**Background**
Bathrooms with a basin beside the bath need one fitting for both. We want a wall-mounted single-lever bath and shower mixer with a long swivel spout, and a hand shower on a hose with its wall bracket. Buyers are landlords and bathroom fitters. We plan 30,000 sets a year.

**Goals**
- The spout's water falls at least 380 mm from the wall, and the spout swings at least 90 degrees to either side.
- The bath outlet gives 19 L/min at 3 bar, as EN 817 asks.
- The lever moves with 20 N or less at 3 bar.
- The chosen outlet stays chosen at low pressure and after the water is shut off.
- The hand shower reaches 1.3 m from the mixer. Lime wipes off its jets.
- Visible parts look like brushed steel.

**Constraints**
- Wall: two G1/2 sockets, hot on the left, nominally 150 mm apart but found anywhere from 140 to 160 mm. Tile holes are up to 40 mm across, and the tile face may lie 4 mm either side of plan.
- Lever and selector stay within 210 mm of the wall, clear of the bather.
- The hose has standard G1/2 ends.
- Mains pressure is up to 10 bar. Everything upstream of the valve is tested at 16 bar. Water is up to 80 °C.
- Bath water must never be drawn back into the mains.
- A hand may load the end of the spout or lever with 100 N, or twist the outlet selector with 6 N·m, without lasting damage.
- Life is 70,000 operations.
- The complete set weighs 3.6 kg or less, so that one fitter can hang it.
- Works cost is €60 or less, bought parts included.
- We cut, turn and weld stainless steel and brass. We have no steel foundry, and tooling money covers only small dies and moulds.

# The design

**What the brief loads and limits**

Three cases size the metal. The inlet side holds 16 bar in the test. A hand puts 100 N on the spout's end, which at 330 mm from the swivel is 33 N·m. The same hand on the lever, 86 mm from its pivot, gives 8.6 N·m. The 210 mm limit and the pipe tolerance settle the layout.

**A body without a foundry**

A cast steel body is out. Milling it whole from a 188 x 42 x 85 mm billet would start with 5.3 kg of steel. I weld it instead: a central block from about 1.35 kg of bar, with an arm of square tube on each side. The two arms are alike.

The arms are 30 mm square with 2 mm walls. At 16 bar a flat 26 mm wide bends at 1.6 x 26² / (2 x 2²) = 135 MPa. A 1.5 mm wall would reach about 260 MPa, past the yield of 304 steel. Solid bar with a drilled gallery would add about 0.7 kg and break the mass limit. Round tube carries pressure better, but the inlet legs would then need saddle-shaped seams; on a flat face they are plain circles. Short pilots locate the pieces for laser welding.

**Meeting pipes that are never where they should be**

Straight connectors fit only exact centres. Each wall connector is therefore a brass eccentric with 6 mm throw, so the pair covers 138 to 162 mm. It is hot-forged, then turned about both axes. A captive G3/4 union nut pulls each inlet nipple onto a flat washer, which seals the joint; the two nuts carry the mixer.

The 60 mm square covers screw along the eccentrics, 4.5 mm either way, to meet the tile. With the pipe 6 mm off the cover's axis, a 40 mm hole reaches 26 mm from that axis; the cover reaches 30.

**Where two outlets and two controls go**

The cartridge stands upright in the block, the outlet selector faces forward below it, and the spout swivels underneath. The hose outlet goes behind, in space the body needs anyway. The block's axis is 97 mm from the wall, which leaves about 45 mm behind the hose nut for a spanner. The lever's farthest corner is then 186 mm from the wall.

**Mixing with one lever**

Rubber seats wear with every operation. Two lapped alumina discs suit 70,000 operations better, and they also hold a setting by friction. I buy discs made to our sizes for a 35 mm cartridge. A 40 mm pocket would leave 1 mm of wall in a 42 mm block, and a 48 mm block takes 30% more steel. The price is flow, as the check shows.

Lifting the lever 25 degrees rocks a stem, whose foot slides the moving disc 4.8 mm. Swinging it 47 degrees either way turns the disc. Shut, the disc covers the inlet ports by 1.5 mm inward and 1.3 mm outward. Three silicone rings under the fixed disc, squeezed from 4 to 3.2 mm, seal the ports and press the discs together.

The lever is 107 mm long. Its blade is 2.8 mm thick and grows by 1 mm over the last 25 mm to the hub. Under 100 N at the tip the nominal bending peaks at 73 MPa, where the thickening starts; an even blade would see 118 MPa at the hub.

**A selector that stays put**

A pull-up diverter held by water pressure drops back when the flow stops, which the brief forbids. Two more ceramic discs, one fixed and one turned 90 degrees by a knob, stay by friction. The spindle's two prongs drive the disc and meet stops in the block. They are unequal, so that it goes together one way only.

**A long spout on a short bearing**

The spout is flat-sided steel tube, 28 x 12 x 1.5 mm, welded to a turned root and tip. Its spigot bears on two lands that span 19 mm, with two O-rings between them. A split ring resting on a screwed collar carries the weight. The ring is 3 mm thick, too thick to drop into the 2.7 mm O-ring grooves. With 100 N at the end, the tube beside the root sees 100 x 316 / 355 mm³ = 89 MPa, and the spigot at the split ring's groove about 90 MPa.

**A thin hand shower**

Two steel plates, 80 x 110 mm, enclose a 2 mm water gap. Ten welded dimples tie them together, since flat plates this thin would bulge. The back is 1 mm thick and the face 2 mm. With every jet blocked, a 1 mm face would start to yield at about 4 bar, and the mains reach 10; twice the thickness carries 4 x 2² = 16 bar. Thirty soft silicone nozzles stand 5.5 mm proud, so a thumb breaks the lime. A 1,500 mm hose reaches the 1.3 m with 200 mm left for the bends at its ends. A check valve sits in the hose outlet.

**Processes that suit 30,000 sets**

- Block, arms, spout and handle are sawn from stock, then drilled, turned or milled. All welding on the body is done before any rubber goes in.
- Nipples, spindle and nuts are turned from bar or tube, with a relief where a thread meets a shoulder. Brass that shows gets satin nickel outside.
- Lever and knob are zinc die castings in satin nickel, far cheaper than milled steel. Their square sockets are cast small with draft, then broached parallel.
- Cartridge plastics are moulded acetal, and the bracket is plated ABS, outside the water.
- Wall covers and shower plates are pressed from sheet.
- Discs, O-rings, washers, screws, aerator, check valve and hose are bought.

**Order of assembly**

Weld the body, brush, passivate and air-test it. Fit the unions, then the diverter and knob. Drop in the assembled cartridge, clamp it with its nut, and add trim cover and lever. Screw in the swivel nipple and hang the spout. The hand shower is welded with its nozzles inside, between copper chills. On site come eccentrics, covers, mixer, bracket, hose and hand shower.

**Check against the brief**

- Pipe centres: met, 138 to 162 mm. Tile face: met, as the covers move 4.5 mm either way; with a proud tile the connectors are screwed in less deep, since their hexagons stand only 0.4 mm off the planned face. Tile holes: met.
- Spout: met, 427 mm from the wall and 104 degrees either way, where the wall stops it.
- Lever and selector within 210 mm: met, 186 mm.
- Flow: missed. I estimate 15 to 19 L/min at 3 bar, depending on the setting. The discs of a 35 mm cartridge are the limit. A 40 mm cartridge would pass more, but its 48 mm block adds about 0.3 kg once bored, which brings the set to the 3.6 kg limit, and by disc area the lever could need 17 x (40/35)² = 22 N, past the 20 N allowed. Will the buyer accept 15 L/min, which falls short of EN 817, or should we work out a larger cartridge that keeps both limits?
- Lever force: estimated at 9 to 17 N, to be tested. A 60 mm reach would bring the upper figure to 24 N.
- Outlet stays chosen: by disc friction, to be tested.
- Hand shower reach: met, 1.5 m of hose. Hose ends: met, a G1/2 nut on each. Lime: to be tested.
- Back-flow: a check valve bought to EN 13959 guards the hose outlet; to be tested in the body. The spout has none and relies on an air gap above the rims of bath and basin; the fitting instructions must still set its height.
- Brushed steel look: met, with satin nickel on zinc, brass and ABS. The nipples and eccentrics have it too, as 1 mm of neck shows in front of the union nuts and 4.5 mm of thread behind; so has the retaining nut, which stands 0.5 mm above the trim cover.
- 16 bar on the inlet side: 135 MPa in the arms; seals and seams to be tested.
- 10 bar: missed in two faults. With every jet blocked, the shower's face carries 16 bar, but the back plate and dimple seams still have to be worked out for 10 bar. With a kinked hose above about 8 bar, the diverter's seal lets water through to the spout. That seal needs more squeeze, to be set by test at 10 bar together with the knob's torque.
- 80 °C: to be tested.
- 100 N on the spout: about 90 MPa nominal; the seam's corners peak higher and are to be tested.
- 100 N on the lever: the blade holds, with 73 MPa against a yield of about 200 MPa for die-cast zinc; the stem's stop takes about 1.4 kN, and the acetal stops of the swing about 320 N each; both are to be tested.
- 6 N·m on the selector: 70 MPa shear at the spindle's O-ring groove; the prongs are to be tested.
- 70,000 operations: to be tested.
- Mass: about 3.3 kg by estimate, to be weighed.
- Cost: not costed; parts and labour have to be priced against the €60 before release. Stock sections, alike arms and zinc controls serve it.

One more risk is the heat of the dimple welds, 3 mm from the silicone. First samples must show that the nozzles survive.

The model below still has the shower's unproven back plate and dimple seams, and the softly squeezed diverter seal. It can't be released until the whole shower and the seal hold 10 bar, the works cost is shown to be €60 or less, and the buyer has accepted 15 L/min or the bath outlet gives 19.

design.py (build123d, millimetres) builds the pieces and their assembly, and ends with product, the parts list, where each made piece names the folder of its shop programs. Its other words: bodies: what moves as one, the first standing still; joins: how the copies of a body hold; joints: a tree, each at 0 in the pose drawn; holds_by: the pair that keeps a setting, or hand, or load; flexible: thin and springy; stops: copies that meet at the end of a range; loops: pins that close a linkage; order: each copy with the way it comes from, and how far; show: about six seconds of the product at work; stands: false if it is held, hung or bolted down; mounted: what a wall, door or bench holds; along: threaded on before the wire is fixed; in_place: wound, tied or threaded where it sits; yearly: how many are made in a year; spec: the ratings, loads, sizes and flows of such a product. Part 1 of 2:

FILE: design.py
"""Wall-mounted single-lever bath and shower mixer with swivel spout, hose and hand shower."""

from math import cos, dist, pi, radians, sin, tan

from build123d import *


# Standard faces. Pipe threads are ISO 228; the metric threads of the fittings have the fine pitch.
G12, G34, G_PITCH, G34_CORE = 20.96, 26.44, 1.814, 24.2  # G1/2 at wall, hose and handle; G3/4 at the unions
FINE = 1
RELIEF, G_RELIEF = 2, 3  # widths of the thread reliefs
CORD, GLAND = 1.5, 1.2  # O-rings, squeezed by a fifth
WASHER_T, WASHER_SET = 2, 1.6  # flat washers, free and squeezed
SCREW_D, SCREW_L = 4, 6  # M4 set screws of lever and knob
ACCESS_D = 5  # their key holes

# Body. Its frame has the origin on top of the block; the wall is at +y.
HEIGHT, WALL_Y = 719.7, 97
BLOCK_W, BLOCK_H, EDGE_R = 42, 85, 1
WIDTH, CENTRES = 188, 150
ARM_W, ARM_T, ARM_Z = 30, 2, -36
PAD_H, BLEND_R = 2, 1.5  # each arm blends into the block on a pad
PILOT_H, PILOT_PLAY, PILOT_R = 1, 0.1, 0.5  # short pilots locate the welded pieces and melt into their seams
ARM_X = BLOCK_W / 2 + PAD_H
ARM_L = WIDTH / 2 - ARM_X
ARM_PILOT, ARM_HOLE = ARM_W - 2 * ARM_T - PILOT_PLAY, 23
PLUG_X, PLUG_D, PLUG_H = 80, 24, 2.5  # a blind button on the hot arm's unbroken wall
POCKET_D, POCKET_DEPTH, POCKET_THREAD, POCKET_THREAD_L = 35, 29, 36, 7.5  # for a 35 mm cartridge
INLETS, INLET_D, GALLERY_D = [(-6.4, -6.2), (6.4, -6.2)], 8, 9  # hot and cold
BELL_D, BELL_DEPTH = 23, 4.5  # wide mouths of the galleries, inside the arms
OUTLET, OUTLET_D, CROSSING = (0, 5), INLET_D, 1  # it and the diverter's feed run so far past each other's axis
LUGS, LUG_D, LUG_H = [(-11, 5.5), (11, 5.5)], 6, 2.5
DROP, DROP_D = (-4.8, 4.2), 8  # from the diverter down to the spout
ELBOW_Y, ELBOW_BALL, ELBOW_D, ELBOW_BORE, ELBOW_SEAT, ELBOW_SEAT_L = 39, 26, 24, 15, 22, 5
ELBOW_DROP, ELBOW_NECK, ELBOW_WAY, CHECK_L = 24.5, 12.5, 13, 14

# Unions, measured toward the wall
LEG_D, LEG_L = 24, 43
NIPPLE_THREAD, NIPPLE_L, NIPPLE_GROOVE, GROOVE_W, NIPPLE_KEY = 18, 20.5, 16.4, 2.5, 10
LEAD_IN, LEAD_ANGLE = 1.5, 20  # the cone that takes the nipple's O-ring into the leg
GLAND_D, GLAND_L = NIPPLE_GROOVE + 2 * GLAND, LEAD_IN + GROOVE_W
NIPPLE_NECK, NECK_L, FLANGE_D, FLANGE_T, NIPPLE_BORE, KEY_Z = 21.5, 3.5, 23.8, 2.5, 13, -5
NUT_AF, NUT_L, NUT_LIP, NUT_THREAD_L = 30, 15.5, 2.5, 10
LEG_END = ARM_W / 2 + LEG_L
UNION_Y = LEG_END + NECK_L + FLANGE_T + WASHER_SET
THROW, ECC_L, ECC_AF, ECC_HEX, ECC_BORES = 6, 50, 32, (25, 31), (19, 14)
ECC_HEX_X, ECC_MEET = 2, 27  # middle of the hexagon; where the two bores meet
COVER_W, COVER_R, COVER_EDGE, COVER_T, COVER_HOLE = 60, 8, 2.5, 0.6, 30
COVER_H, DISH_D, DISH_ANGLE = 18, 36, 10  # the face is dished round the nut; the cover screws 4.5 mm either way
RING_D, RING_L = 32, 3.4

# Mixing cartridge, measured up from the pocket floor
LIFT, SWING = 25, 47
SNUG, HOLDER_PLAY = 0.05, 0.15  # play in the drive and round the discs; in the holder's bearing
CASE_D, CASE_BORE, CASE_H, CASE_ROOF = 34.8, 32, 23, 3.5
BASE_D, BASE_T, BARB, BARB_W, BARB_Z = 31.9, 2.9, 0.4, 4, 1.5
KEYS, KEY_W = (4, 45), 6  # count and first angle of the keys that lock the case to its base
POSTS, POST_D = [(-14, -2), (14, -2)], 3  # off the diameter, as the pegs are: each disc fits one way only
SEAL_D, SEAL_BORE, SEAL_H, SEAL_HOLE = 12, 9.2, 4, 11.7  # a ring of 60 Shore A at each port, gripped and backed all round by its own hole in the base
FIXED_D, FIXED_Z, FIXED_T, PORT_ANGLES = 31, 3.2, 4, (6, 85)
MOVING_D, MOVING_T, CHAMBER_D, CHAMBER_TAIL, CHAMBER_L, CHAMBER_H = 26.5, 6, 11, 7, 7, 4.5
OVERLAP, RIM_LAND = 1.5, 1.3  # shut, the moving disc covers the ports by so much, inward and outward
PEGS, PEG_D, PEG_H = [(-9, 2), (9, 2)], 3.5, 2.5
CARRIER_D, CARRIER_T, RIB_L, RIB_T, RIB_H, RECESS_H = 25.6, 2.8, 10.9, 3.5, 3.5, 1
HOLDER_D, HOLDER_AF, HOLDER_FLANGE, HOLDER_TOP, STOP_D, STOP_ANGLE = 23, 18.4, 31, 35, 30.6, 20
PIVOT_Z, PIN_D, PIN_L, PIN_FIT = 29, 4, 18, 0.03  # the pin is so much tight in the holder, and free in the stem
STEM_W, STEM_L, CRANK, FOOT_D = 10, 29, 11, 4
MOVING_Z = FIXED_Z + FIXED_T
CARRIER_Z = MOVING_Z + MOVING_T
HOLDER_Z = CARRIER_Z + CARRIER_T
FOOT = (CRANK * sin(radians(LIFT / 2)), -CRANK * cos(radians(LIFT / 2)))  # y and z from the pivot, shut
PORT_RADII = (CHAMBER_D / 2 + OVERLAP, MOVING_D / 2 - FOOT[0] - RIM_LAND)
GATE_ROOM, RETAINER_RECESS = 0.8, 29  # a flat on the base's rim, and a recess in the nut over the case's roof, clear the gates' stubs
RETAINER_BORE, RETAINER_AF, RETAINER_H, RETAINER_HEX = 23.6, 27, 14.5, 3
RETAINER_FOOT = POCKET_DEPTH - CASE_H - 0.3  # ends just under the block's top
TRIM_R, TRIM_H, TRIM_THREAD = 18.6, 8, 32
TRIM_SLOT, TRIM_SLOT_H = 3, 1.5  # two slots in the top rim, under the lever's hub, take a flat key

# Lever, in the body's frame
LEVER_W, LEVER_L, LEVER_TOP, BLADE_T, HUB_Z, HUB_T, HUB_DRAFT = 42, 107, 33.5, 2.8, 2.5, 2, 0.6
HEEL_Y, HEEL_Z = 2, 13  # the bevel that lets the hub tip back
HAUNCH_H, HAUNCH_L, HAUNCH_R, HAUNCH_BEVEL = 1, 25, 3, 30  # underneath, the blade thickens toward the hub and is filleted into it
SOCKET_Z, SOCKET_WALL, SOCKET_BACK, LEVER_SCREW_Z = 16, 2.5, 5, 22
SOCKET_PLAY, SOCKET_STOCK, CHIP_ROOM = 0.05, 0.9, 1.5  # the sockets of lever and knob are cored small and broached
CAP_D, CAP_T, CAP_L, CAP_SHANK = 7, 1, 3.5, 5.4  # soft plug that swells out behind the key hole

# Diverter, measured forward from the floor of its bore
DIVERTER_Z, DIVERTER_DEPTH, TURN = -54, 19.5, 90
DISC_D, DISC_PLAY, KEY_R, KEY_D = 26, 0.2, 12.8, 3
PORT_R, PORT_D = 6.75, 8
PORTS = [(-PORT_R, 0), (0, PORT_R), (PORT_R, 0)]  # to the spout, from the cartridge, to the shower
PORT_ENDS = (DROP[1], OUTLET[1] + CROSSING, BLOCK_W / 2 - ELBOW_SEAT_L + 1)  # the y that each is drilled to
SEAT_WALL, SEAT_H, SEAT_SET = 1.2, 2.5, 2  # 70 Shore A, so that its webs stay between the ports
SEAL_PLAY, BEAD, BEAD_H = 0.15, 0.35, 1  # a bead round the seat seal keeps it in its pocket
PORT_DISC, TURN_DISC, KIDNEY_H = (0.5, 4), (4, 11), 5.5
FORK_L, FORK_W, FORK_GAP, FORK_ANGLE, FORK_TOP = 28.4, 5, 20, 45, 13.2  # the spindle's fork drives the disc and meets the stops
PRONGS = [(FORK_ANGLE, 5.5), (FORK_ANGLE + 180, 7.5)]  # angle and tip; unequal, so that disc and spindle go in one way only
STOP_R = (FORK_L - FORK_W) / 2 + 0.1
THRUST_D, THRUST_Z, THRUST_T = 20, 13.6, 2
SPINDLE_D, SPINDLE_END, SPINDLE_AF, SPINDLE_GROOVES = 10, 43, 8, (17.5, 21.5)
BONNET_THREAD, BONNET_Z, BONNET_D, BONNET_T, BONNET_AF, BONNET_TOP = 30, 13.5, 35, 2, 19, 27.5
TAP_Z = BONNET_Z - 3 * FINE  # the tap's lead runs past the housing's end
CORE_Z = TAP_Z - FINE
CLIP_D, CLIP_T, CLIP_OUTSIDE = 8, 1, 16
KNOB_AF, KNOB_D, KNOB, KNOB_T = 30, 36, (22, 47), 2.2
KNOB_BOSS, KNOB_BOSS_Z, KNOB_SCREW_Z = 16, 31, 37

# Spout, measured up from its top face
SPOUT_Z, REACH, SPOUT_W, SPOUT_H, SPOUT_R, SPOUT_T = -106, 330, 28, 12, 5, 1.5
HORN = 3  # the coped tube ends this far from the axis of root and tip
TIP_H = 15
SPIGOT_D, SPIGOT_PLAY, SPIGOT_L, SPIGOT_BORE = 18, 0.06, 26.5, 10  # it bears on long lands below and above its O-rings
SPIGOT_GROOVES, SPIGOT_GROOVE_D, SPIGOT_GROOVE_W = (14, 18.2), 14.7, 2.7
SPLIT_Z, SPLIT_T, SPLIT_BORE, SPLIT_D = 2.8, 3, 16.4, 21  # too thick to drop into the O-rings' grooves
ROOT_PORT, WINDOW_W, WINDOW_H, WINDOW_Z = 9, 16, 4.5, -4
SWIVEL_THREAD, SWIVEL_L, SWIVEL_KEY, SWIVEL_KEY_Z, SWIVEL_FLANGE, SWIVEL_DROP = 22, 11, 12, 6, 2, 15
COLLAR_THREAD, COLLAR_H, COLLAR_AF, FLATS_H = 24, 18.5, 26, 3.5
COLLAR_Z = -BLOCK_H - SWIVEL_FLANGE - COLLAR_H
COLLAR_LIP = SPOUT_Z + SPLIT_Z - COLLAR_Z
AERATOR_THREAD, AERATOR_L, AERATOR_AF, AERATOR_SEAT = 24, 12, 22, -7  # M24 x 1 aerator
INSERT_D, INSERT_LIP, TIP_BORE, TIP_ROOF = 20, 1, 18, 1.5

# Hand shower, measured along the handle from its lower shoulder
SHOWER_X, SHOWER_OUT, SHOWER_Z, LEAN, FACING = 237.5, 32, 29, 10.5, -14
HANDLE_D, HANDLE_T, HANDLE_L, FERRULE_H, TENON_L = 22, 1, 117, 3, 4
TAIL_L, TAIL_BORE = 11, 13
NECK_D = 16
NECK_BORE, NECK_HOLLOW, NECK_TOP, NECK_FLAT, FEED_Z, FEED_D = 10, 176, 182, 6.5, 160, 7
HEAD_W, HEAD_L, HEAD_R, HEAD_Z, BACK_T, PLATE_T = 80, 110, 3, 191, 1, 2
PAN_H, PAN_RIM, PAN_R, PAN_SLOPE = 2, 3.5, 8, 35  # the water gap is pressed into the back plate
MAT_T, MAT_RIM = 0.8, 4
NOZZLES = (11.5, 15, 5, 6)  # pitches, columns, rows
STAYS, STAY_D, STAY_HOLE = (2 * NOZZLES[0], NOZZLES[1], 2, 5), 3.4, 8  # dimples that tie the back plate to the face
NOZZLE_D, NOZZLE_H, TIP_D, JET_D = 6, 5.5, 2.8, 1.3
NOZZLE_HOLE = 5.4  # squeezes and seals each nozzle, which swells out in front of it
BRACKET_SIDE = [(0, 8), (-49, -6), (-38.5, -35.5), (0, -40)]  # y and z, from the wall at the shoulder's level
BRACKET_BACK, BRACKET_FRONT, BRACKET_SLOT, BRACKET_T = 32, 26, 18, 3
WALL_SCREWS, WALL_SCREW_D, DRIVER_WAY = (-5, -27), 4, 9  # holes for the fitter's countersunk screws

# Hose
HOSE_L, HOSE_D, RIB_PITCH, HOSE_BEND = 1500, 14, 4, 200
LINER_D, HOSE_BORE = 12.5, 9
HOSE_FLANGE, HOSE_FLANGE_T, HOSE_NUT_AF, HOSE_NUT_L, HOSE_THREAD_L = 18.4, 1.5, 23, 16, 9
CONE_TOP, CONE_END, CONE_L = 23.5, 20, 35

# Frames of the sub-assemblies
BODY = Pos(0, 0, HEIGHT)
CARTRIDGE = BODY * Pos(0, 0, -POCKET_DEPTH)
DIVERTER_FLOOR = Plane.XZ.offset(BLOCK_W / 2 - DIVERTER_DEPTH).shift_origin((0, DIVERTER_DEPTH - BLOCK_W / 2, DIVERTER_Z))
DIVERTER = BODY * DIVERTER_FLOOR.location
SPOUT = BODY * Pos(0, 0, SPOUT_Z)
ELBOW = BODY * Pos(0, ELBOW_Y, DIVERTER_Z)
BRACKET = BODY * Pos(SHOWER_X, WALL_Y, SHOWER_Z)
SEAT = Pos(0, -SHOWER_OUT, 0) * Rot(LEAN, 0, 0)
SHOWER = BRACKET * SEAT * Rot(0, 0, FACING)
HEAD = SHOWER * Pos(0, -NECK_FLAT, HEAD_Z) * Rot(90, 0, 0)
CUT = Mode.SUBTRACT


def boss(d, z0, z1, mode=Mode.ADD):
    """A round step about z."""
    with Locations((0, 0, (z0 + z1) / 2)):
        Cylinder(d / 2, abs(z1 - z0), mode=mode)


def bore(d, z0, z1):
    boss(d, z0, z1, CUT)


def turned(*profile, mode=Mode.ADD):
    """Revolves a profile of (diameter, z) about z."""
    with BuildSketch(Plane.XZ) as section:
        Polygon(*[(d / 2, z) for d, z in profile], align=None)
    revolve(section.sketch, Axis.Z, mode=mode)


def drilled(d, z0, z1):
    """A hole from z0 to z1 that ends in the drill's point."""
    point = d / 2 * tan(radians(20)) * (1 if z1 > z0 else -1)
    with BuildPart() as hole:
        turned((0, z0), (d, z0), (d, z1), (0, z1 + point))
    add(hole.part, mode=CUT)


def groove(d, z, width):
    turned((d, z), (2 * d, z), (2 * d, z + width), (d, z + width), mode=CUT)


def hexagon(af, z0, z1, mode=Mode.ADD):
    with BuildSketch(Plane.XY.offset(z0)) as section:
        RegularPolygon(af / 2, 6, major_radius=False)
    extrude(section.sketch, z1 - z0, mode=mode)


def flats(af, z0, z1):
    """Two spanner flats that face x."""
    with Locations((-af, 0, (z0 + z1) / 2), (af, 0, (z0 + z1) / 2)):
        Box(af, 2 * af, z1 - z0, mode=CUT)


def rim(part, d, z):
    """The circular edge of that diameter at that height."""
    return [e for e in part.edges().filter_by(GeomType.CIRCLE) if abs(2 * e.radius - d) + abs(e.arc_center.Z - z) < 0.01]


def sector(r0, r1, start, end):
    with BuildSketch() as shape:
        with BuildLine():
            outer, inner = (CenterArc((0, 0), r, start, end - start) for r in (r1, r0))
            Line(inner @ 0, outer @ 0)
            Line(inner @ 1, outer @ 1)
        make_face()
    return shape.sketch


def arc_slot(r, width, start, angle):
    with BuildSketch() as shape:
        SlotArc(Edge.make_circle(r, start_angle=start, end_angle=start + angle), width)
    return shape.sketch


def trefoil(rings, wall, extra=0):
    """The outline of three joined seal rings, each (centre, bore), grown by extra."""
    with BuildSketch() as shape:
        for centre, d in rings:
            with Locations(centre):
                Circle(d / 2 + wall + extra)
        Polygon(*[centre for centre, _ in rings], align=None)
        fillet(shape.vertices(), 1 - extra)
    return shape.sketch


CARTRIDGE_PORTS = [(INLETS[0], INLET_D), (INLETS[1], INLET_D), (OUTLET, OUTLET_D)]
DIVERTER_RINGS = [(port, PORT_D) for port in reversed(PORTS)]


# ---- Body


def make_block():
    with BuildPart() as block:
        with BuildSketch():
            RectangleRounded(BLOCK_W, BLOCK_W, EDGE_R)
        extrude(amount=-BLOCK_H)
        with BuildSketch(Plane.YZ.shift_origin((0, 0, ARM_Z))):
            RectangleRounded(ARM_W, ARM_W, EDGE_R)
        extrude(amount=ARM_X, both=True)
        fillet([e for e in block.edges(Select.LAST) if abs(abs(e.center().X) - BLOCK_W / 2) < 0.01], BLEND_R)
        with BuildSketch(Plane.YZ.shift_origin((0, 0, ARM_Z))):
            RectangleRounded(ARM_PILOT, ARM_PILOT, PILOT_R)
        extrude(amount=ARM_X + PILOT_H, both=True)
        bore(POCKET_D, -POCKET_DEPTH, 0)
        bore(POCKET_THREAD, -POCKET_THREAD_L, 0)
        with Locations(*LUGS):
            drilled(LUG_D, 0, -POCKET_DEPTH - LUG_H - 0.5)
        with Locations(*INLETS):
            drilled(INLET_D, 0, ARM_Z)
        for (x, y), side in zip(INLETS, (-1, 1)):
            with Locations(Plane((side * (ARM_X + PILOT_H), 0, ARM_Z), z_dir=(side, 0, 0))):
                bore(BELL_D, -BELL_DEPTH, 0)
            with Locations(Plane((0, y, ARM_Z), z_dir=(side, 0, 0))):
                drilled(GALLERY_D, ARM_X + PILOT_H, abs(x))
        with Locations(OUTLET):
            drilled(OUTLET_D, 0, DIVERTER_Z + PORT_R - CROSSING)
        with Locations(DIVERTER_FLOOR):
            bore(DISC_D + DISC_PLAY, 0, DIVERTER_DEPTH)
            bore(BONNET_THREAD - FINE, CORE_Z, DIVERTER_DEPTH)
            bore(BONNET_THREAD, TAP_Z, DIVERTER_DEPTH)
            bore(BONNET_THREAD + 2 * CORD + 0.4, DIVERTER_DEPTH - GLAND, DIVERTER_DEPTH)
            with Locations((0, -KEY_R)):
                bore(KEY_D, 0, DIVERTER_DEPTH)
            for port, y in zip(PORTS, PORT_ENDS):
                with Locations(port):
                    drilled(PORT_D, 0, DIVERTER_FLOOR.origin.Y - y)
            bore(ELBOW_SEAT, DIVERTER_DEPTH - BLOCK_W, DIVERTER_DEPTH - BLOCK_W + ELBOW_SEAT_L)
        for angle, tip in PRONGS:  # the ends of these two arcs stop the spindle
            with BuildSketch(DIVERTER_FLOOR.offset(tip - 0.3)):
                add(arc_slot(STOP_R, FORK_W, angle - TURN, TURN))
            extrude(amount=TAP_Z - tip, mode=CUT)
        bore(SWIVEL_THREAD - FINE, -BLOCK_H, SWIVEL_L + 3.5 - BLOCK_H)
        bore(SWIVEL_THREAD, -BLOCK_H, SWIVEL_L + 1.5 - BLOCK_H)
        bore(SWIVEL_THREAD + 2 * CORD + 0.4, -BLOCK_H, GLAND - BLOCK_H)
        with Locations(DROP):
            drilled(DROP_D, -BLOCK_H, DIVERTER_Z)
    return block.part


def make_arm():
    with BuildPart() as arm:
        with BuildSketch(Plane.YZ):
            RectangleRounded(ARM_W, ARM_W, EDGE_R)
            Rectangle(ARM_W - 2 * ARM_T, ARM_W - 2 * ARM_T, mode=CUT)
        extrude(amount=ARM_L)
        with Locations(Plane((CENTRES / 2 - ARM_X, ARM_W / 2, 0), z_dir=(0, 1, 0))):
            Hole(ARM_HOLE / 2, ARM_T)
    return arm.part


def make_arm_cap():
    """It sits flush in the arm's mouth."""
    with BuildPart() as cap:
        with BuildSketch():
            RectangleRounded(ARM_PILOT, ARM_PILOT, PILOT_R)
        extrude(amount=ARM_T)
    return cap.part


def make_arm_plug():
    with BuildPart() as plug:
        boss(PLUG_D, -PLUG_H, 0)
        fillet(rim(plug, PLUG_D, -PLUG_H), 1.5)
    return plug.part


def make_inlet_leg():
    with BuildPart() as leg:
        boss(LEG_D, 0, LEG_L)
        boss(ARM_HOLE - PILOT_PLAY, -PILOT_H, 0)
        bore(NIPPLE_THREAD - FINE, -PILOT_H, LEG_L)
        bore(NIPPLE_THREAD, LEG_L - NIPPLE_L - 2, LEG_L)
        mouth = GLAND_D + 2 * LEAD_IN * tan(radians(LEAD_ANGLE))
        turned((0, LEG_L - GLAND_L), (GLAND_D, LEG_L - GLAND_L), (GLAND_D, LEG_L - LEAD_IN), (mouth, LEG_L), (0, LEG_L), mode=CUT)
    return leg.part


def make_hose_elbow():
    reach = ELBOW_Y - BLOCK_W / 2
    with BuildPart() as elbow:
        Sphere(ELBOW_BALL / 2)
        boss(ELBOW_D, -ELBOW_NECK, 0)
        boss(G12, -ELBOW_DROP, -ELBOW_NECK)
        chamfer(rim(elbow, G12, -ELBOW_DROP), 1.2)
        groove(G12 - 2.6, -ELBOW_NECK - G_RELIEF, G_RELIEF)
        with Locations(Plane.XZ):
            boss(ELBOW_D, 0, reach)
            boss(ELBOW_SEAT - PILOT_PLAY, reach, reach + PILOT_H)
            drilled(ELBOW_WAY - 1, reach + PILOT_H, 1)
        drilled(ELBOW_WAY, -ELBOW_DROP, 0)
        bore(ELBOW_BORE, -ELBOW_DROP, CHECK_L - ELBOW_DROP)
    return elbow.part


# ---- Wall connection


def make_inlet_nipple():
    with BuildPart() as nipple:
        boss(NIPPLE_THREAD, -NIPPLE_L, 0)
        chamfer(rim(nipple, NIPPLE_THREAD, -NIPPLE_L), 0.7)
        groove(NIPPLE_GROOVE, -GLAND_L, GROOVE_W)
        boss(GLAND_D - 0.1, -LEAD_IN, 0)
        boss(NIPPLE_NECK, 0, NECK_L)
        boss(FLANGE_D, NECK_L, NECK_L + FLANGE_T)
        bore(NIPPLE_BORE, -NIPPLE_L, KEY_Z)
        hexagon(NIPPLE_KEY, KEY_Z, NECK_L + FLANGE_T, CUT)
    return nipple.part

def make_union_nut():
    with BuildPart() as nut:
        hexagon(NUT_AF, 0, NUT_L)
        turned((0, 0), (NUT_AF - 1, 0), (NUT_AF + 5, 2), (NUT_AF + 5, NUT_L - 2), (NUT_AF - 1, NUT_L), (0, NUT_L), mode=Mode.INTERSECT)
        bore(NIPPLE_NECK + 0.4, 0, NUT_LIP)
        bore(G34_CORE, NUT_LIP, NUT_L)
        bore(G34, NUT_L - NUT_THREAD_L, NUT_L)
    return nut.part

def make_eccentric():
    with BuildPart() as eccentric:
        boss(G34, 0, ECC_HEX[0] - G_RELIEF)
        boss(G34 - 2.6, 0, ECC_HEX[0])
        with BuildSketch(Plane.XY.offset(ECC_HEX[0])):
            with Locations((ECC_HEX_X, 0)):
                RegularPolygon(ECC_AF / 2, 6, major_radius=False)
        extrude(amount=ECC_HEX[1] - ECC_HEX[0])
        with Locations((THROW, 0)):
            boss(G12 - 2.6, ECC_HEX[1], ECC_L)
            boss(G12, ECC_HEX[1] + G_RELIEF, ECC_L)
            drilled(ECC_BORES[1], ECC_L, ECC_MEET)
        drilled(ECC_BORES[0], 0, ECC_MEET)
        chamfer(rim(eccentric, G34, 0) + rim(eccentric, G12, ECC_L), 1.2)
    return eccentric.part


def cover_form(inset):
    """The solid that the cover's outside (inset 0) or inside encloses."""
    floor, rise = COVER_H - inset, COVER_W / 2 * tan(radians(DISH_ANGLE))
    with BuildPart() as form:
        with BuildSketch():
            RectangleRounded(COVER_W - 2 * inset, COVER_W - 2 * inset, COVER_R - inset)
        extrude(amount=floor + rise)
        turned((0, floor), (DISH_D, floor), (DISH_D + COVER_W, floor + rise), (0, floor + rise), mode=CUT)
        fillet(form.edges().filter_by_position(Axis.Z, floor + 0.1, floor + rise).filter_by(GeomType.LINE, reverse=True), COVER_EDGE - inset)
    return form.part


def make_wall_cover():
    with BuildPart() as cover:
        add(cover_form(0))
        add(cover_form(COVER_T), mode=CUT)
        Hole(COVER_HOLE / 2)
    return cover.part


def make_cover_ring():
    with BuildPart() as ring:
        boss(RING_D, 0, RING_L)
        boss(COVER_HOLE - PILOT_PLAY, -COVER_T, 0)
        Hole(G34 / 2)
    return ring.part


def make_washer(outside, inside, thickness=WASHER_T):
    with BuildPart() as washer:
        boss(outside, 0, thickness)
        Hole(inside / 2)
    return washer.part


def make_inlet_washer():
    return make_washer(24, 15)  # G3/4 flat seal


def make_hose_washer():
    return make_washer(18.4, 10)  # G1/2 flat seal


def make_aerator_washer():
    return make_washer(22.6, 15)  # M24 aerator seal


# ---- Mixing cartridge


def make_cartridge_case():
    with BuildPart() as case:
        Cone(CASE_D / 2, CASE_D / 2 - 0.25, CASE_H, align=(Align.CENTER, Align.CENTER, Align.MIN))
        Cone(CASE_BORE / 2, CASE_BORE / 2 - 0.2, CASE_H - CASE_ROOF, align=(Align.CENTER, Align.CENTER, Align.MIN), mode=CUT)
        with BuildSketch(Plane.XY.offset(CASE_H - CASE_ROOF)):  # the ends of the side notches stop the swing; the lands between them take the lever's tilt
            Circle((HOLDER_D + HOLDER_PLAY) / 2)
            with PolarLocations(0, 2):
                add(sector(1, CASE_BORE / 2 - 0.2, -SWING - STOP_ANGLE / 2, SWING + STOP_ANGLE / 2))
        extrude(amount=CASE_ROOF, taper=0.7, mode=CUT)
        with Locations((0, 0, BARB_Z + 1)):
            Box(CASE_D + 2, BARB_W + 0.4, 2, mode=CUT)
        with PolarLocations(CASE_D / 2, *KEYS):
            Box(KEY_W, KEY_W + 2 * SNUG, BASE_T + 0.1, align=(Align.CENTER, Align.CENTER, Align.MIN), mode=CUT)
    return case.part


def make_cartridge_base():
    with BuildPart() as base:
        with BuildSketch():
            with PolarLocations(BASE_D / 2, *KEYS):
                Rectangle(KEY_W, KEY_W)
            Circle(CASE_D / 2 - SNUG, mode=Mode.INTERSECT)
            Circle(BASE_D / 2)
            split(bisect_by=Plane.XZ.offset(GATE_ROOM - BASE_D / 2))
        extrude(amount=BASE_T)
        with BuildSketch(Plane.XZ):
            with Locations((0, BARB_Z)):
                Trapezoid(BASE_D + 2 * BARB, BASE_T - BARB_Z, 60, align=(Align.CENTER, Align.MIN))
        extrude(amount=BARB_W / 2, both=True)
        with Locations(*INLETS, OUTLET):
            bore(SEAL_HOLE, 0, BASE_T)
        with Locations(*LUGS):
            boss(LUG_D - 0.1, -LUG_H, 0)
            bore(LUG_D / 3, -LUG_H, 0)
        with Locations(*POSTS):
            boss(POST_D, BASE_T, BASE_T + 3)
    return base.part


def make_base_seal():
    return make_washer(SEAL_D, SEAL_BORE, SEAL_H)


def make_fixed_disc():
    with BuildPart() as disc:
        with BuildSketch():
            Circle(FIXED_D / 2)
            for x, y in POSTS:
                SlotCenterPoint((2 * x, y), (x, y), POST_D + SNUG, mode=CUT)
        extrude(amount=FIXED_T)
        for centre, d in CARTRIDGE_PORTS:
            with Locations(centre):
                bore(d, 0, FIXED_T - 1.2)
        with BuildSketch(Plane.XY.offset(FIXED_T)):
            add(sector(*PORT_RADII, 270 + PORT_ANGLES[0], 270 + PORT_ANGLES[1]))
            mirror(about=Plane.YZ)
            SlotCenterPoint((0, OUTLET[1] - 2), OUTLET, OUTLET_D)
        extrude(amount=1 - FIXED_T, mode=CUT)
    return disc.part


def make_moving_disc():
    with BuildPart() as disc:
        boss(MOVING_D, 0, MOVING_T)
        with BuildSketch():  # the mixing chamber; shut, its round end lies on the cartridge's axis
            with Locations((0, -FOOT[0])):
                Circle(CHAMBER_D / 2)
            SlotCenterPoint((0, CHAMBER_L / 2 - FOOT[0]), (0, -FOOT[0]), CHAMBER_TAIL)
        extrude(amount=CHAMBER_H, mode=CUT)
        with Locations(*PEGS):
            bore(PEG_D + SNUG, MOVING_T - PEG_H - 0.3, MOVING_T)
    return disc.part


def make_disc_carrier():
    with BuildPart() as carrier:
        boss(CARRIER_D, 0, CARRIER_T)
        with Locations(*PEGS):
            boss(PEG_D, -PEG_H, 0)
        with BuildSketch(Plane.XY.offset(CARRIER_T)):  # the stem's foot lies between the ribs
            with GridLocations(0, FOOT_D + RIB_T + SNUG, 1, 2):
                Rectangle(RIB_L, RIB_T)
        extrude(amount=RIB_H, taper=0.5)
        with Locations((0, 0, CARRIER_T)):
            Box(RIB_L, FOOT_D + SNUG, RECESS_H, align=(Align.CENTER, Align.CENTER, Align.MAX), mode=CUT)
    return carrier.part


def holder_casting():
    under, roof, top = HOLDER_Z - PIVOT_Z, CASE_H - CASE_ROOF - PIVOT_Z, HOLDER_TOP - PIVOT_Z
    front, back = -STEM_W / 2, (STEM_W / 2 + top * sin(radians(LIFT))) / cos(radians(LIFT))
    with BuildPart() as holder:
        turned((0, under), (HOLDER_FLANGE - 0.2, under), (HOLDER_FLANGE, roof), (0, roof))
        with BuildSketch(Plane.XY.offset(roof)):
            Circle(HOLDER_D / 2)
            Rectangle(HOLDER_AF, HOLDER_D + 1, mode=Mode.INTERSECT)
        extrude(amount=top - roof, taper=0.8)
        with BuildSketch(Plane.XY.offset(CASE_H - PIVOT_Z)):  # above its bearing the barrel is cut back to an even wall
            with Locations((0, front - 4)):
                Rectangle(HOLDER_D, HOLDER_D, align=(Align.CENTER, Align.MAX))
        extrude(amount=HOLDER_D, taper=-1, mode=CUT)
        with BuildSketch(Plane.XY.offset(roof)):
            with PolarLocations(0, 2):
                add(sector(HOLDER_AF / 2 - 1, STOP_D / 2, -STOP_ANGLE / 2, STOP_ANGLE / 2))
        extrude(amount=CASE_ROOF - 0.5, taper=1.7)
        with BuildSketch(Plane.XY.offset(top)):  # the slot's front edge stops the stem shut, its back edge fully open
            with Locations((0, front)):
                Rectangle(STEM_W + 0.2, back - front, align=(Align.CENTER, Align.MIN))
        with BuildSketch(Plane.XY.offset(under)):
            Rectangle(RIB_L + 0.2, 2 * back + 0.9)
        loft(mode=CUT)
    return holder.part


def make_holder():
    with BuildPart() as holder:
        add(holder_casting())
        with Locations(Plane.YZ):
            Hole((PIN_D - PIN_FIT) / 2)
    return holder.part


def stem_outline():
    """Square shank, hub and crank, in y and z from the pivot."""
    with BuildSketch() as outline:
        Rectangle(STEM_W, STEM_L, align=(Align.CENTER, Align.MIN))
        Circle(STEM_W / 2)
        with Locations(Pos(*FOOT) * Rot(0, 0, LIFT / 2)):
            Circle(FOOT_D / 2)
            Polygon((-1, 0), (1, 0), (3.5, CRANK), (-3.5, CRANK), align=None)
        fillet([v for v in outline.vertices() if abs(v.Y) > 1], 0.5)
    return outline.sketch


def make_stem():
    with BuildPart() as stem:
        with BuildSketch(Plane.YZ):
            add(stem_outline())
            Circle((PIN_D + PIN_FIT) / 2, mode=CUT)
        extrude(amount=STEM_W / 2, both=True)
    return stem.part


def make_retaining_nut():
    shoulder, crown = RETAINER_FOOT, RETAINER_H - RETAINER_HEX
    with BuildPart() as nut:
        hexagon(RETAINER_AF, crown, RETAINER_H)
        boss(TRIM_THREAD - 2, crown, RETAINER_H, Mode.INTERSECT)
        boss(POCKET_THREAD, 0, shoulder)
        boss(TRIM_THREAD, shoulder, crown)
        chamfer(rim(nut, POCKET_THREAD, 0) + rim(nut, TRIM_THREAD, crown), 0.7)
        groove(TRIM_THREAD - 1.4, shoulder, RELIEF)
        bore(RETAINER_RECESS, 0, GATE_ROOM)
        Hole(RETAINER_BORE / 2)
    return nut.part


def make_trim_cover():
    with BuildPart() as cover:
        Sphere(TRIM_R)  # centred on the lever's pivot
        boss(3 * TRIM_R, 0, TRIM_H, Mode.INTERSECT)
        Hole(TRIM_THREAD / 2)
        with Locations((0, 0, TRIM_H)):
            Box(2 * TRIM_R, TRIM_SLOT, TRIM_SLOT_H, align=(Align.CENTER, Align.CENTER, Align.MAX), mode=CUT)
    return cover.part


# ---- Lever


def cored_socket(af, mouth, end):
    with BuildSketch(Plane.XY.offset(end + CHIP_ROOM)) as core:
        RectangleRounded(af - SOCKET_STOCK, af - SOCKET_STOCK, 0.5)
    extrude(core.sketch, mouth - end - CHIP_ROOM, taper=-1, mode=CUT)


def broached_socket(af, mouth, end):
    with Locations((0, 0, (mouth + end) / 2)):
        Box(af + SOCKET_PLAY, af + SOCKET_PLAY, end - mouth, mode=CUT)


def haunch():
    """Its origin is the corner between the blade's underside and the hub's front; its sides fall back from the blade's edges."""
    lean, depth = tan(radians(HUB_DRAFT)), HAUNCH_H + HAUNCH_R
    with BuildPart() as root:
        with BuildSketch(Plane.YZ) as side:
            Polygon((-HAUNCH_L, 0), (lean * HAUNCH_H, -HAUNCH_H), (lean * depth, -depth), (EDGE_R, -depth), (EDGE_R, 0), align=None)
            fillet(side.vertices().sort_by_distance((0, -HAUNCH_H))[0], HAUNCH_R)
        extrude(amount=LEVER_W / 2, both=True)
        with BuildSketch(Plane.XZ):
            Trapezoid(LEVER_W, depth, 90 - HAUNCH_BEVEL, rotation=180, align=(Align.CENTER, Align.MIN))
        extrude(amount=HAUNCH_L, both=True, mode=Mode.INTERSECT)
    return root.part


def lever_casting():
    under = Plane.XY.offset(LEVER_TOP - BLADE_T)
    with BuildPart() as lever:
        with BuildSketch(under):
            RectangleRounded(LEVER_W, LEVER_W, EDGE_R)
        extrude(amount=HUB_Z - under.origin.Z, taper=HUB_DRAFT)
        with BuildSketch(under):
            RectangleRounded(LEVER_W - 2 * HUB_T, LEVER_W - 2 * HUB_T, EDGE_R)
        extrude(amount=-LEVER_TOP, taper=-1, mode=CUT)
        with BuildSketch(Plane.YZ):
            Polygon((HEEL_Y, HUB_Z), (LEVER_W / 2, HUB_Z), (LEVER_W / 2, HEEL_Z), align=None)
        extrude(amount=LEVER_W, both=True, mode=CUT)
        with BuildSketch(under):
            with Locations((0, (LEVER_W - LEVER_L) / 2)):
                RectangleRounded(LEVER_W, LEVER_L, EDGE_R)
        extrude(amount=BLADE_T)
        fillet(lever.edges().group_by(Axis.Z)[-1], 0.5)
        with BuildSketch(under):
            with Locations((0, (SOCKET_BACK - SOCKET_WALL) / 2)):
                RectangleRounded(STEM_W + 2 * SOCKET_WALL, STEM_W + SOCKET_WALL + SOCKET_BACK, 2)
        extrude(amount=SOCKET_Z - under.origin.Z, taper=1)
        cored_socket(STEM_W, SOCKET_Z, STEM_L)
        roof = lever.faces().filter_by(Plane.XY).filter_by_position(Axis.Z, under.origin.Z, under.origin.Z).sort_by(SortBy.AREA)[0]
        fillet(roof.edges(), 0.8)
        with Locations((0, -LEVER_W / 2, under.origin.Z)):
            add(haunch())
    return lever.part


def make_lever():
    with BuildPart() as lever:
        add(lever_casting())
        broached_socket(STEM_W, SOCKET_Z, STEM_L)
        with Locations(Plane((0, 0, LEVER_SCREW_Z), z_dir=(0, 1, 0))):
            bore(SCREW_D, 0, STEM_W / 2 + SOCKET_BACK)
            bore(ACCESS_D, LEVER_W / 2 - 2 * HUB_T, LEVER_W / 2)
    return lever.part


def make_screw_cap():
    with BuildPart() as cap:
        boss(CAP_D, 0, CAP_T)
        boss(CAP_SHANK, -CAP_L, 0)
        chamfer(rim(cap, CAP_SHANK, -CAP_L) + rim(cap, CAP_D, CAP_T), 0.4)
        bore(ACCESS_D - 2, -CAP_L, 0)
    return cap.part


# ---- Diverter


def make_seat_seal():
    with BuildPart() as seal:
        extrude(trefoil(DIVERTER_RINGS, SEAT_WALL), SEAT_H)
        extrude(Pos(0, 0, (SEAT_H - BEAD_H) / 2) * trefoil(DIVERTER_RINGS, SEAT_WALL, BEAD), BEAD_H)
        with Locations(*PORTS):
            Hole(PORT_D / 2)
    return seal.part


def make_port_disc():
    with BuildPart() as disc:
        boss(DISC_D, *PORT_DISC)
        with Locations((0, -KEY_R)):
            boss(KEY_D - 0.2, *PORT_DISC)
        extrude(trefoil(DIVERTER_RINGS, SEAT_WALL, SEAL_PLAY), SEAT_SET, mode=CUT)
        with Locations(*PORTS):
            Hole(PORT_D / 2)
    return disc.part


def make_turning_disc():
    with BuildPart() as disc:
        boss(DISC_D, *TURN_DISC)
        with BuildSketch(Plane.XY.offset(TURN_DISC[0])):  # joins the middle port to one of its neighbours
            add(arc_slot(PORT_R, PORT_D, 90, TURN))
            SlotCenterPoint((-PORT_R / 2, PORT_R / 2), PORTS[0], PORT_D)
        extrude(amount=KIDNEY_H, mode=CUT)
        for angle, tip in PRONGS:
            with Locations(Rot(0, 0, angle) * Pos(FORK_GAP / 2 - 0.1, 0, tip - 0.3)):
                Box(FORK_W, FORK_W + 0.1, TURN_DISC[1], align=(Align.MIN, Align.CENTER, Align.MIN), mode=CUT)
    return disc.part


def make_spindle():
    with BuildPart() as spindle:
        boss(FORK_L + 0.2, TURN_DISC[1], FORK_TOP)
        for angle, tip in PRONGS:
            with BuildSketch(Plane.XY.offset(tip).rotated((0, 0, angle))):
                SlotOverall(FORK_L, FORK_W)
                split(bisect_by=Plane.YZ.offset(FORK_GAP / 2))
            extrude(amount=TURN_DISC[1] - tip)
        boss(THRUST_D, FORK_TOP, THRUST_Z)
        boss(SPINDLE_D - 0.06, THRUST_Z, SPINDLE_END)
        chamfer(rim(spindle, SPINDLE_D - 0.06, SPINDLE_END), 0.5)
        for z in SPINDLE_GROOVES:
            groove(SPINDLE_D - 2 * GLAND, z, RELIEF)
        groove(CLIP_D, BONNET_TOP + 0.15, CLIP_T + 0.1)
        with PolarLocations(SPINDLE_AF, 4), Locations((0, 0, KNOB_BOSS_Z - 1)):
            Box(SPINDLE_AF, SPINDLE_D, SPINDLE_END, align=(Align.CENTER, Align.CENTER, Align.MIN), mode=CUT)
    return spindle.part


def make_thrust_washer():
    return make_washer(THRUST_D, SPINDLE_D + 0.5, THRUST_T)


def make_diverter_housing():
    with BuildPart() as housing:
        hexagon(BONNET_AF, DIVERTER_DEPTH + BONNET_T, BONNET_TOP)
        boss(BONNET_AF + 2, DIVERTER_DEPTH, BONNET_TOP, Mode.INTERSECT)
        boss(BONNET_D, DIVERTER_DEPTH, DIVERTER_DEPTH + BONNET_T)
        boss(BONNET_THREAD, BONNET_Z, DIVERTER_DEPTH)
        chamfer(rim(housing, BONNET_THREAD, BONNET_Z), 0.7)
        groove(BONNET_THREAD - 1.4, DIVERTER_DEPTH - 1.6, 1.6)
        bore(THRUST_D + 0.6, BONNET_Z, THRUST_Z + THRUST_T)
        Hole(SPINDLE_D / 2)
        chamfer(rim(housing, SPINDLE_D, THRUST_Z + THRUST_T), 0.5)
    return housing.part


def knob_casting():
    back, roof = Plane.XY.offset(KNOB[0]), KNOB[1] - KNOB_T
    with BuildPart() as knob:
        with BuildSketch(back):
            Rectangle(KNOB_AF, KNOB_AF)
        extrude(amount=KNOB[1] - KNOB[0], taper=0.6)
        turned((0, KNOB[0]), (KNOB_D, KNOB[0]), (KNOB_D - 0.6, KNOB[1] - 0.8), (KNOB_D - 2.2, KNOB[1]), (0, KNOB[1]), mode=Mode.INTERSECT)
        with BuildSketch(back):
            RectangleRounded(KNOB_AF - 2 * KNOB_T, KNOB_AF - 2 * KNOB_T, 7)
        extrude(amount=roof - KNOB[0], taper=1.2, mode=CUT)
        with BuildSketch(Plane.XY.offset(roof)):
            Circle(KNOB_BOSS / 2)
        extrude(amount=KNOB_BOSS_Z - roof, taper=1.7)
        fillet(knob.edges().filter_by_position(Axis.Z, roof - 0.01, roof + 0.01), 0.8)
        cored_socket(SPINDLE_AF, KNOB_BOSS_Z, SPINDLE_END)
    return knob.part


def make_knob():
    with BuildPart() as knob:
        add(knob_casting())
        broached_socket(SPINDLE_AF, KNOB_BOSS_Z, SPINDLE_END)
        with Locations(Plane((0, 0, KNOB_SCREW_Z), z_dir=(0, -1, 0))):
            bore(SCREW_D, 0, KNOB_BOSS / 2)
            bore(ACCESS_D, KNOB_AF / 2 - 2 * KNOB_T, KNOB_AF / 2)
    return knob.part


# ---- Spout


def make_swivel_nipple():
    with BuildPart() as nipple:
        boss(SWIVEL_THREAD, 0, SWIVEL_L)
        boss(COLLAR_THREAD, -SWIVEL_DROP, 0)
        chamfer(rim(nipple, SWIVEL_THREAD, SWIVEL_L) + rim(nipple, COLLAR_THREAD, -SWIVEL_DROP), 0.7)
        groove(SWIVEL_THREAD - 1.4, 0, 1.6)
        groove(COLLAR_THREAD - 1.4, -SWIVEL_FLANGE - RELIEF, RELIEF)
        boss(SPOUT_W, -SWIVEL_FLANGE, 0)
        bore(SPIGOT_D, -SWIVEL_DROP, SWIVEL_KEY_Z)
        chamfer(rim(nipple, SPIGOT_D, -SWIVEL_DROP), 0.6)
        hexagon(SWIVEL_KEY, SWIVEL_KEY_Z, SWIVEL_L, CUT)
    return nipple.part


def make_spout_collar():
    with BuildPart() as collar:
        boss(SPOUT_W, 0, COLLAR_H)
        chamfer(rim(collar, SPOUT_W, 0), 0.4)
        bore(SPIGOT_D + 0.4, 0, COLLAR_LIP)
        bore(COLLAR_THREAD - FINE, COLLAR_LIP, COLLAR_H)
        bore(COLLAR_THREAD, COLLAR_LIP + 1.7, COLLAR_H)
        flats(COLLAR_AF, 0, FLATS_H)
    return collar.part


def make_split_ring():
    with BuildPart() as ring:
        extrude(sector(SPLIT_BORE / 2, SPLIT_D / 2, 5, 355), SPLIT_T)
    return ring.part

def make_spout_root():
    with BuildPart() as root:
        Box(SPOUT_W, SPOUT_W, SPOUT_H, align=(Align.CENTER, Align.CENTER, Align.MAX))
        fillet(root.edges().filter_by(Axis.Y).group_by(Axis.Z)[0], SPOUT_R)  # the tube's underside runs through
        boss(SPOUT_W, -SPOUT_H, 0, Mode.INTERSECT)
        boss(SPIGOT_D - SPIGOT_PLAY, 0, SPIGOT_L)
        chamfer(rim(root, SPIGOT_D - SPIGOT_PLAY, SPIGOT_L), 0.6)
        for z in SPIGOT_GROOVES:
            groove(SPIGOT_GROOVE_D, z, SPIGOT_GROOVE_W)
        groove(SPLIT_BORE - 0.1, SPLIT_Z, SPLIT_T + 0.15)
        drilled(SPIGOT_BORE, SPIGOT_L, -SPOUT_H / 2 - 2)
        with Locations(Plane((0, 0, -SPOUT_H / 2), z_dir=(0, -1, 0))):
            drilled(ROOT_PORT, SPOUT_W, 0)
    return root.part


def make_spout_tube():
    with BuildPart() as tube:
        with BuildSketch(Plane.XZ.offset(HORN)):
            with Locations((0, -SPOUT_H / 2)):
                RectangleRounded(SPOUT_W, SPOUT_H, SPOUT_R)
                RectangleRounded(SPOUT_W - 2 * SPOUT_T, SPOUT_H - 2 * SPOUT_T, SPOUT_R - SPOUT_T, mode=CUT)
        extrude(amount=REACH - 2 * HORN)
        with Locations((0, 0), (0, -REACH)):
            Hole(SPOUT_W / 2)
    return tube.part


def make_spout_tip():
    with BuildPart() as tip:
        Box(SPOUT_W, SPOUT_W, TIP_H, align=(Align.CENTER, Align.CENTER, Align.MAX))
        fillet(tip.edges().filter_by(Axis.Y).group_by(Axis.Z)[-1], SPOUT_R)  # the tube's shoulders run through
        boss(SPOUT_W, -TIP_H, 0, Mode.INTERSECT)
        bore(TIP_BORE, -TIP_H, -TIP_ROOF)
        bore(AERATOR_THREAD - FINE, -TIP_H, AERATOR_SEAT)
        bore(AERATOR_THREAD, -TIP_H, AERATOR_SEAT - WASHER_SET)
        with BuildSketch(Plane((0, 0, WINDOW_Z), x_dir=(1, 0, 0), z_dir=(0, 1, 0))):
            SlotOverall(WINDOW_W, WINDOW_H)
        extrude(amount=SPOUT_W, mode=CUT)
    return tip.part


def make_aerator_shell():
    with BuildPart() as shell:
        boss(AERATOR_THREAD, 0, AERATOR_L)
        chamfer(rim(shell, AERATOR_THREAD, 0) + rim(shell, AERATOR_THREAD, AERATOR_L), 0.6)
        bore(INSERT_D - 2, 0, INSERT_LIP)
        bore(INSERT_D + 0.2, INSERT_LIP, AERATOR_L)
        flats(AERATOR_AF, 0, FLATS_H)
    return shell.part


def make_aerator_insert():
    """Its outside, with holes for its sieves"""
    with BuildPart() as insert:
        boss(INSERT_D, INSERT_LIP, AERATOR_L)
        Hole(2)
        with PolarLocations(5, 6):
            Hole(2)
    return insert.part


# ---- Hand shower and bracket


def make_handle_inlet():
    with BuildPart() as inlet:
        boss(G12, -TAIL_L, 0)
        groove(G12 - 2.6, -G_RELIEF, G_RELIEF)
        boss(HANDLE_D, 0, FERRULE_H)
        boss(HANDLE_D - 2 * HANDLE_T - 0.2, FERRULE_H, FERRULE_H + TENON_L)
        chamfer(rim(inlet, G12, -TAIL_L), 1.2)
        chamfer(rim(inlet, HANDLE_D, FERRULE_H), 0.3)
        Hole(TAIL_BORE / 2)
    return inlet.part


def make_handle_tube():
    with BuildPart() as tube:
        boss(HANDLE_D, FERRULE_H, HANDLE_L - FERRULE_H)
        Hole(HANDLE_D / 2 - HANDLE_T)
    return tube.part


def make_neck():
    seam = HANDLE_L - FERRULE_H
    with BuildPart() as neck:
        boss(HANDLE_D - 2 * HANDLE_T - 0.2, seam - TENON_L, seam)
        boss(HANDLE_D, seam, HANDLE_L)
        boss(NECK_D, HANDLE_L, NECK_TOP)
        fillet(rim(neck, NECK_D, NECK_TOP), 4)
        chamfer(rim(neck, HANDLE_D, HANDLE_L), 0.8)
        chamfer(rim(neck, HANDLE_D, seam), 0.3)
        bore(NECK_BORE, seam - TENON_L, NECK_HOLLOW)
        with Locations((0, -NECK_FLAT, HEAD_Z - HEAD_L / 2 - 0.2)):
            Box(NECK_D, NECK_D, HEAD_L, align=(Align.CENTER, Align.MAX, Align.MIN), mode=CUT)
        with Locations(Plane((0, 0, FEED_Z), z_dir=(0, -1, 0))):
            bore(FEED_D, 0, NECK_D)
    return neck.part


def pan_form(lift, margin=0):
    """All that lies behind the back plate's outer (lift 0) or inner face, out to margin round the plate."""
    shift, run, top = 2 * lift * tan(radians(PAN_SLOPE / 2)), PAN_H / tan(radians(PAN_SLOPE)), PAN_H + lift
    with BuildPart() as form:
        with BuildSketch(Plane.XY.offset(top)):
            RectangleRounded(HEAD_W + 2 * margin, HEAD_L + 2 * margin, HEAD_R)
        extrude(amount=-top - 10)
        with BuildSketch(Plane.XY.offset(top)):
            RectangleRounded(HEAD_W - 2 * PAN_RIM - shift, HEAD_L - 2 * PAN_RIM - shift, PAN_R - shift / 2)
        extrude(amount=-PAN_H, taper=90 - PAN_SLOPE, mode=CUT)
        with Locations((0, 0, lift)), GridLocations(*STAYS):
            Cone((STAY_D + shift) / 2 + run, (STAY_D + shift) / 2, PAN_H, align=(Align.CENTER, Align.CENTER, Align.MIN))
        for z, r in ((lift, 2 * BACK_T - lift), (top, BACK_T + lift)):
            level = form.edges().filter_by_position(Axis.Z, z - 0.01, z + 0.01)
            fillet([e for e in level if abs(e.center().X) < HEAD_W / 2 - 2 and abs(e.center().Y) < HEAD_L / 2 - 2], r)
    return form.part


def make_back_plate():
    with BuildPart() as plate:
        add(pan_form(BACK_T))
        add(pan_form(0, 1), mode=CUT)
        with Locations((0, FEED_Z - HEAD_Z)):
            Hole(FEED_D / 2)
    return plate.part


def make_face_plate():
    with BuildPart() as plate:
        with BuildSketch():
            RectangleRounded(HEAD_W, HEAD_L, HEAD_R)
            with GridLocations(*NOZZLES):
                Circle(NOZZLE_HOLE / 2, mode=CUT)
        extrude(amount=PLATE_T)
    return plate.part


def make_nozzle_mat():
    across, along, columns, rows = NOZZLES
    top = PLATE_T + NOZZLE_H
    with BuildPart() as nozzle:
        turned((3.5, -MAT_T), (NOZZLE_D, -MAT_T), (NOZZLE_D, PLATE_T + 0.8), (TIP_D + 0.5, PLATE_T + 2), (TIP_D, top), (JET_D, top), (JET_D + 0.3, PLATE_T + 1.5))
    with BuildPart() as mat:
        with BuildSketch():
            RectangleRounded(across * (columns - 1) + 2 * MAT_RIM, along * (rows - 1) + 2 * MAT_RIM, MAT_RIM)
            with GridLocations(*NOZZLES):
                Circle(NOZZLE_D / 2 - 0.5, mode=CUT)
            with GridLocations(*STAYS):
                Circle(STAY_HOLE / 2, mode=CUT)
        extrude(amount=-MAT_T)
        with GridLocations(*NOZZLES):
            add(nozzle.part)
        with GridLocations(2 * across, 2 * along, 3, 2):  # pips on the back plate keep the water gap open
            boss(3, -PAN_H, -MAT_T)
    return mat.part


def cone(extra=0):
    """The taper of the G1/2 hose's cone nut, longer by extra at both ends."""
    slope = (CONE_TOP - CONE_END) / CONE_L
    with BuildPart() as taper:
        turned((0, extra), (CONE_TOP + slope * extra, extra), (CONE_END - slope * extra, -CONE_L - extra), (0, -CONE_L - extra))
    return taper.part


def bracket_moulding():
    depth, mouth = -BRACKET_SIDE[1][0], Plane(SEAT).offset(10)
    with BuildPart() as pocket:
        with BuildSketch(mouth):
            with Locations((0, 8)):
                Rectangle(BRACKET_BACK - 2 * BRACKET_T - 1, SHOWER_OUT, align=(Align.CENTER, Align.MIN))
            Circle(CONE_TOP / 2 + 1.8, mode=CUT)
        extrude(amount=-2 * CONE_L, taper=0.6)
        split(bisect_by=Plane.XZ.offset(BRACKET_T))
    with BuildPart() as bracket:
        with BuildSketch(Plane.YZ):
            Polygon(*BRACKET_SIDE, align=None)
        extrude(amount=BRACKET_BACK, both=True)
        with BuildSketch():
            Polygon((-BRACKET_FRONT / 2, -depth), (BRACKET_FRONT / 2, -depth), (BRACKET_BACK / 2, 0), (-BRACKET_BACK / 2, 0), align=None)
        extrude(amount=depth, both=True, mode=Mode.INTERSECT)
        add(SEAT * cone(10), mode=CUT)
        with BuildSketch(mouth):
            Rectangle(BRACKET_SLOT + 1, SHOWER_OUT, align=(Align.CENTER, Align.MAX))
        extrude(amount=-2 * CONE_L, taper=0.6, mode=CUT)
        add(pocket.part, mode=CUT)
    return bracket.part


def make_bracket():
    with BuildPart() as bracket:
        add(bracket_moulding())
        with Locations(*[Plane((0, -BRACKET_T, z), z_dir=(0, -1, 0)) for z in WALL_SCREWS]):
            CounterSinkHole(WALL_SCREW_D / 2 + 0.25, WALL_SCREW_D, BRACKET_T, 90)
            bore(DRIVER_WAY, 0.1, SHOWER_OUT)
    return bracket.part


# ---- Bought parts

HOSE_START = ELBOW * Pos(0, 0, -ELBOW_DROP - WASHER_SET)
HOSE_END = BRACKET * SEAT * Pos(0, 0, -TAIL_L - WASHER_SET)


def hose_path():
    """Down from the elbow, round a hanging loop and up into the cone nut."""
    start, end, down = HOSE_START.position, HOSE_END.position, Vector(0, 0, -1)
    bend = Edge.make_tangent_arc(
        cone_end := (HOSE_END * Pos(0, 0, -CONE_L)).position,
        cone_end - end,
        plumb := cone_end + HOSE_BEND * Vector(0, 1 - cos(radians(LEAN)), -sin(radians(LEAN))),
    )
    span = dist((start.X, start.Y), (plumb.X, plumb.Y))
    low = (start.Z + plumb.Z + CONE_L + bend.length + pi * span / 2 - HOSE_L) / 2
    left, right = Vector(start.X, start.Y, low), Vector(plumb.X, plumb.Y, low)
    return Wire([Edge.make_line(start, left), Edge.make_tangent_arc(left, down, right), Edge.make_line(right, plumb), bend, Edge.make_line(cone_end, end)])


def make_hose():
    path, r = hose_path(), HOSE_D / 2
    stations = [(HOSE_FLANGE_T, r)]
    for s in range(3 * RIB_PITCH, HOSE_L - 3 * RIB_PITCH, RIB_PITCH):
        stations += [(s - 0.7, r), (s, r - 0.6), (s + 0.7, r)]
    rings = []
    for s, radius in [*stations, (HOSE_L - HOSE_FLANGE_T, r)]:
        way = path % (s / HOSE_L)
        rings.append(Wire.make_circle(radius, Plane(path @ (s / HOSE_L), x_dir=way.cross(Vector(0, 1, 0)), z_dir=way)))
    with BuildPart() as hose:
        add(Solid.make_loft(rings, ruled=True), clean=False)
        with BuildSketch(Plane(HOSE_START)):
            Circle(LINER_D / 2)
        sweep(path=path, mode=CUT, clean=False)
    return hose.part


def make_hose_liner():
    with BuildPart() as liner:
        with BuildSketch(Plane(HOSE_START).offset(-HOSE_FLANGE_T)):
            Circle(LINER_D / 2 - 0.05)
            Circle(HOSE_BORE / 2, mode=CUT)
        sweep(path=hose_path().trim(HOSE_FLANGE_T / HOSE_L, 1 - HOSE_FLANGE_T / HOSE_L))
    return liner.part


def make_hose_insert():
    with BuildPart() as insert:
        boss(HOSE_FLANGE, -HOSE_FLANGE_T, 0)
        boss(HOSE_BORE + 0.6, -2.5 * RIB_PITCH, 0)
        Hole(HOSE_BORE / 2 - 0.5)
    return insert.part


def make_check_valve():
    """Its outside and its waterway"""
    with BuildPart() as valve:
        boss(ELBOW_BORE + 0.05, 0, CHECK_L)
        Hole(HOSE_BORE / 2)
    return valve.part
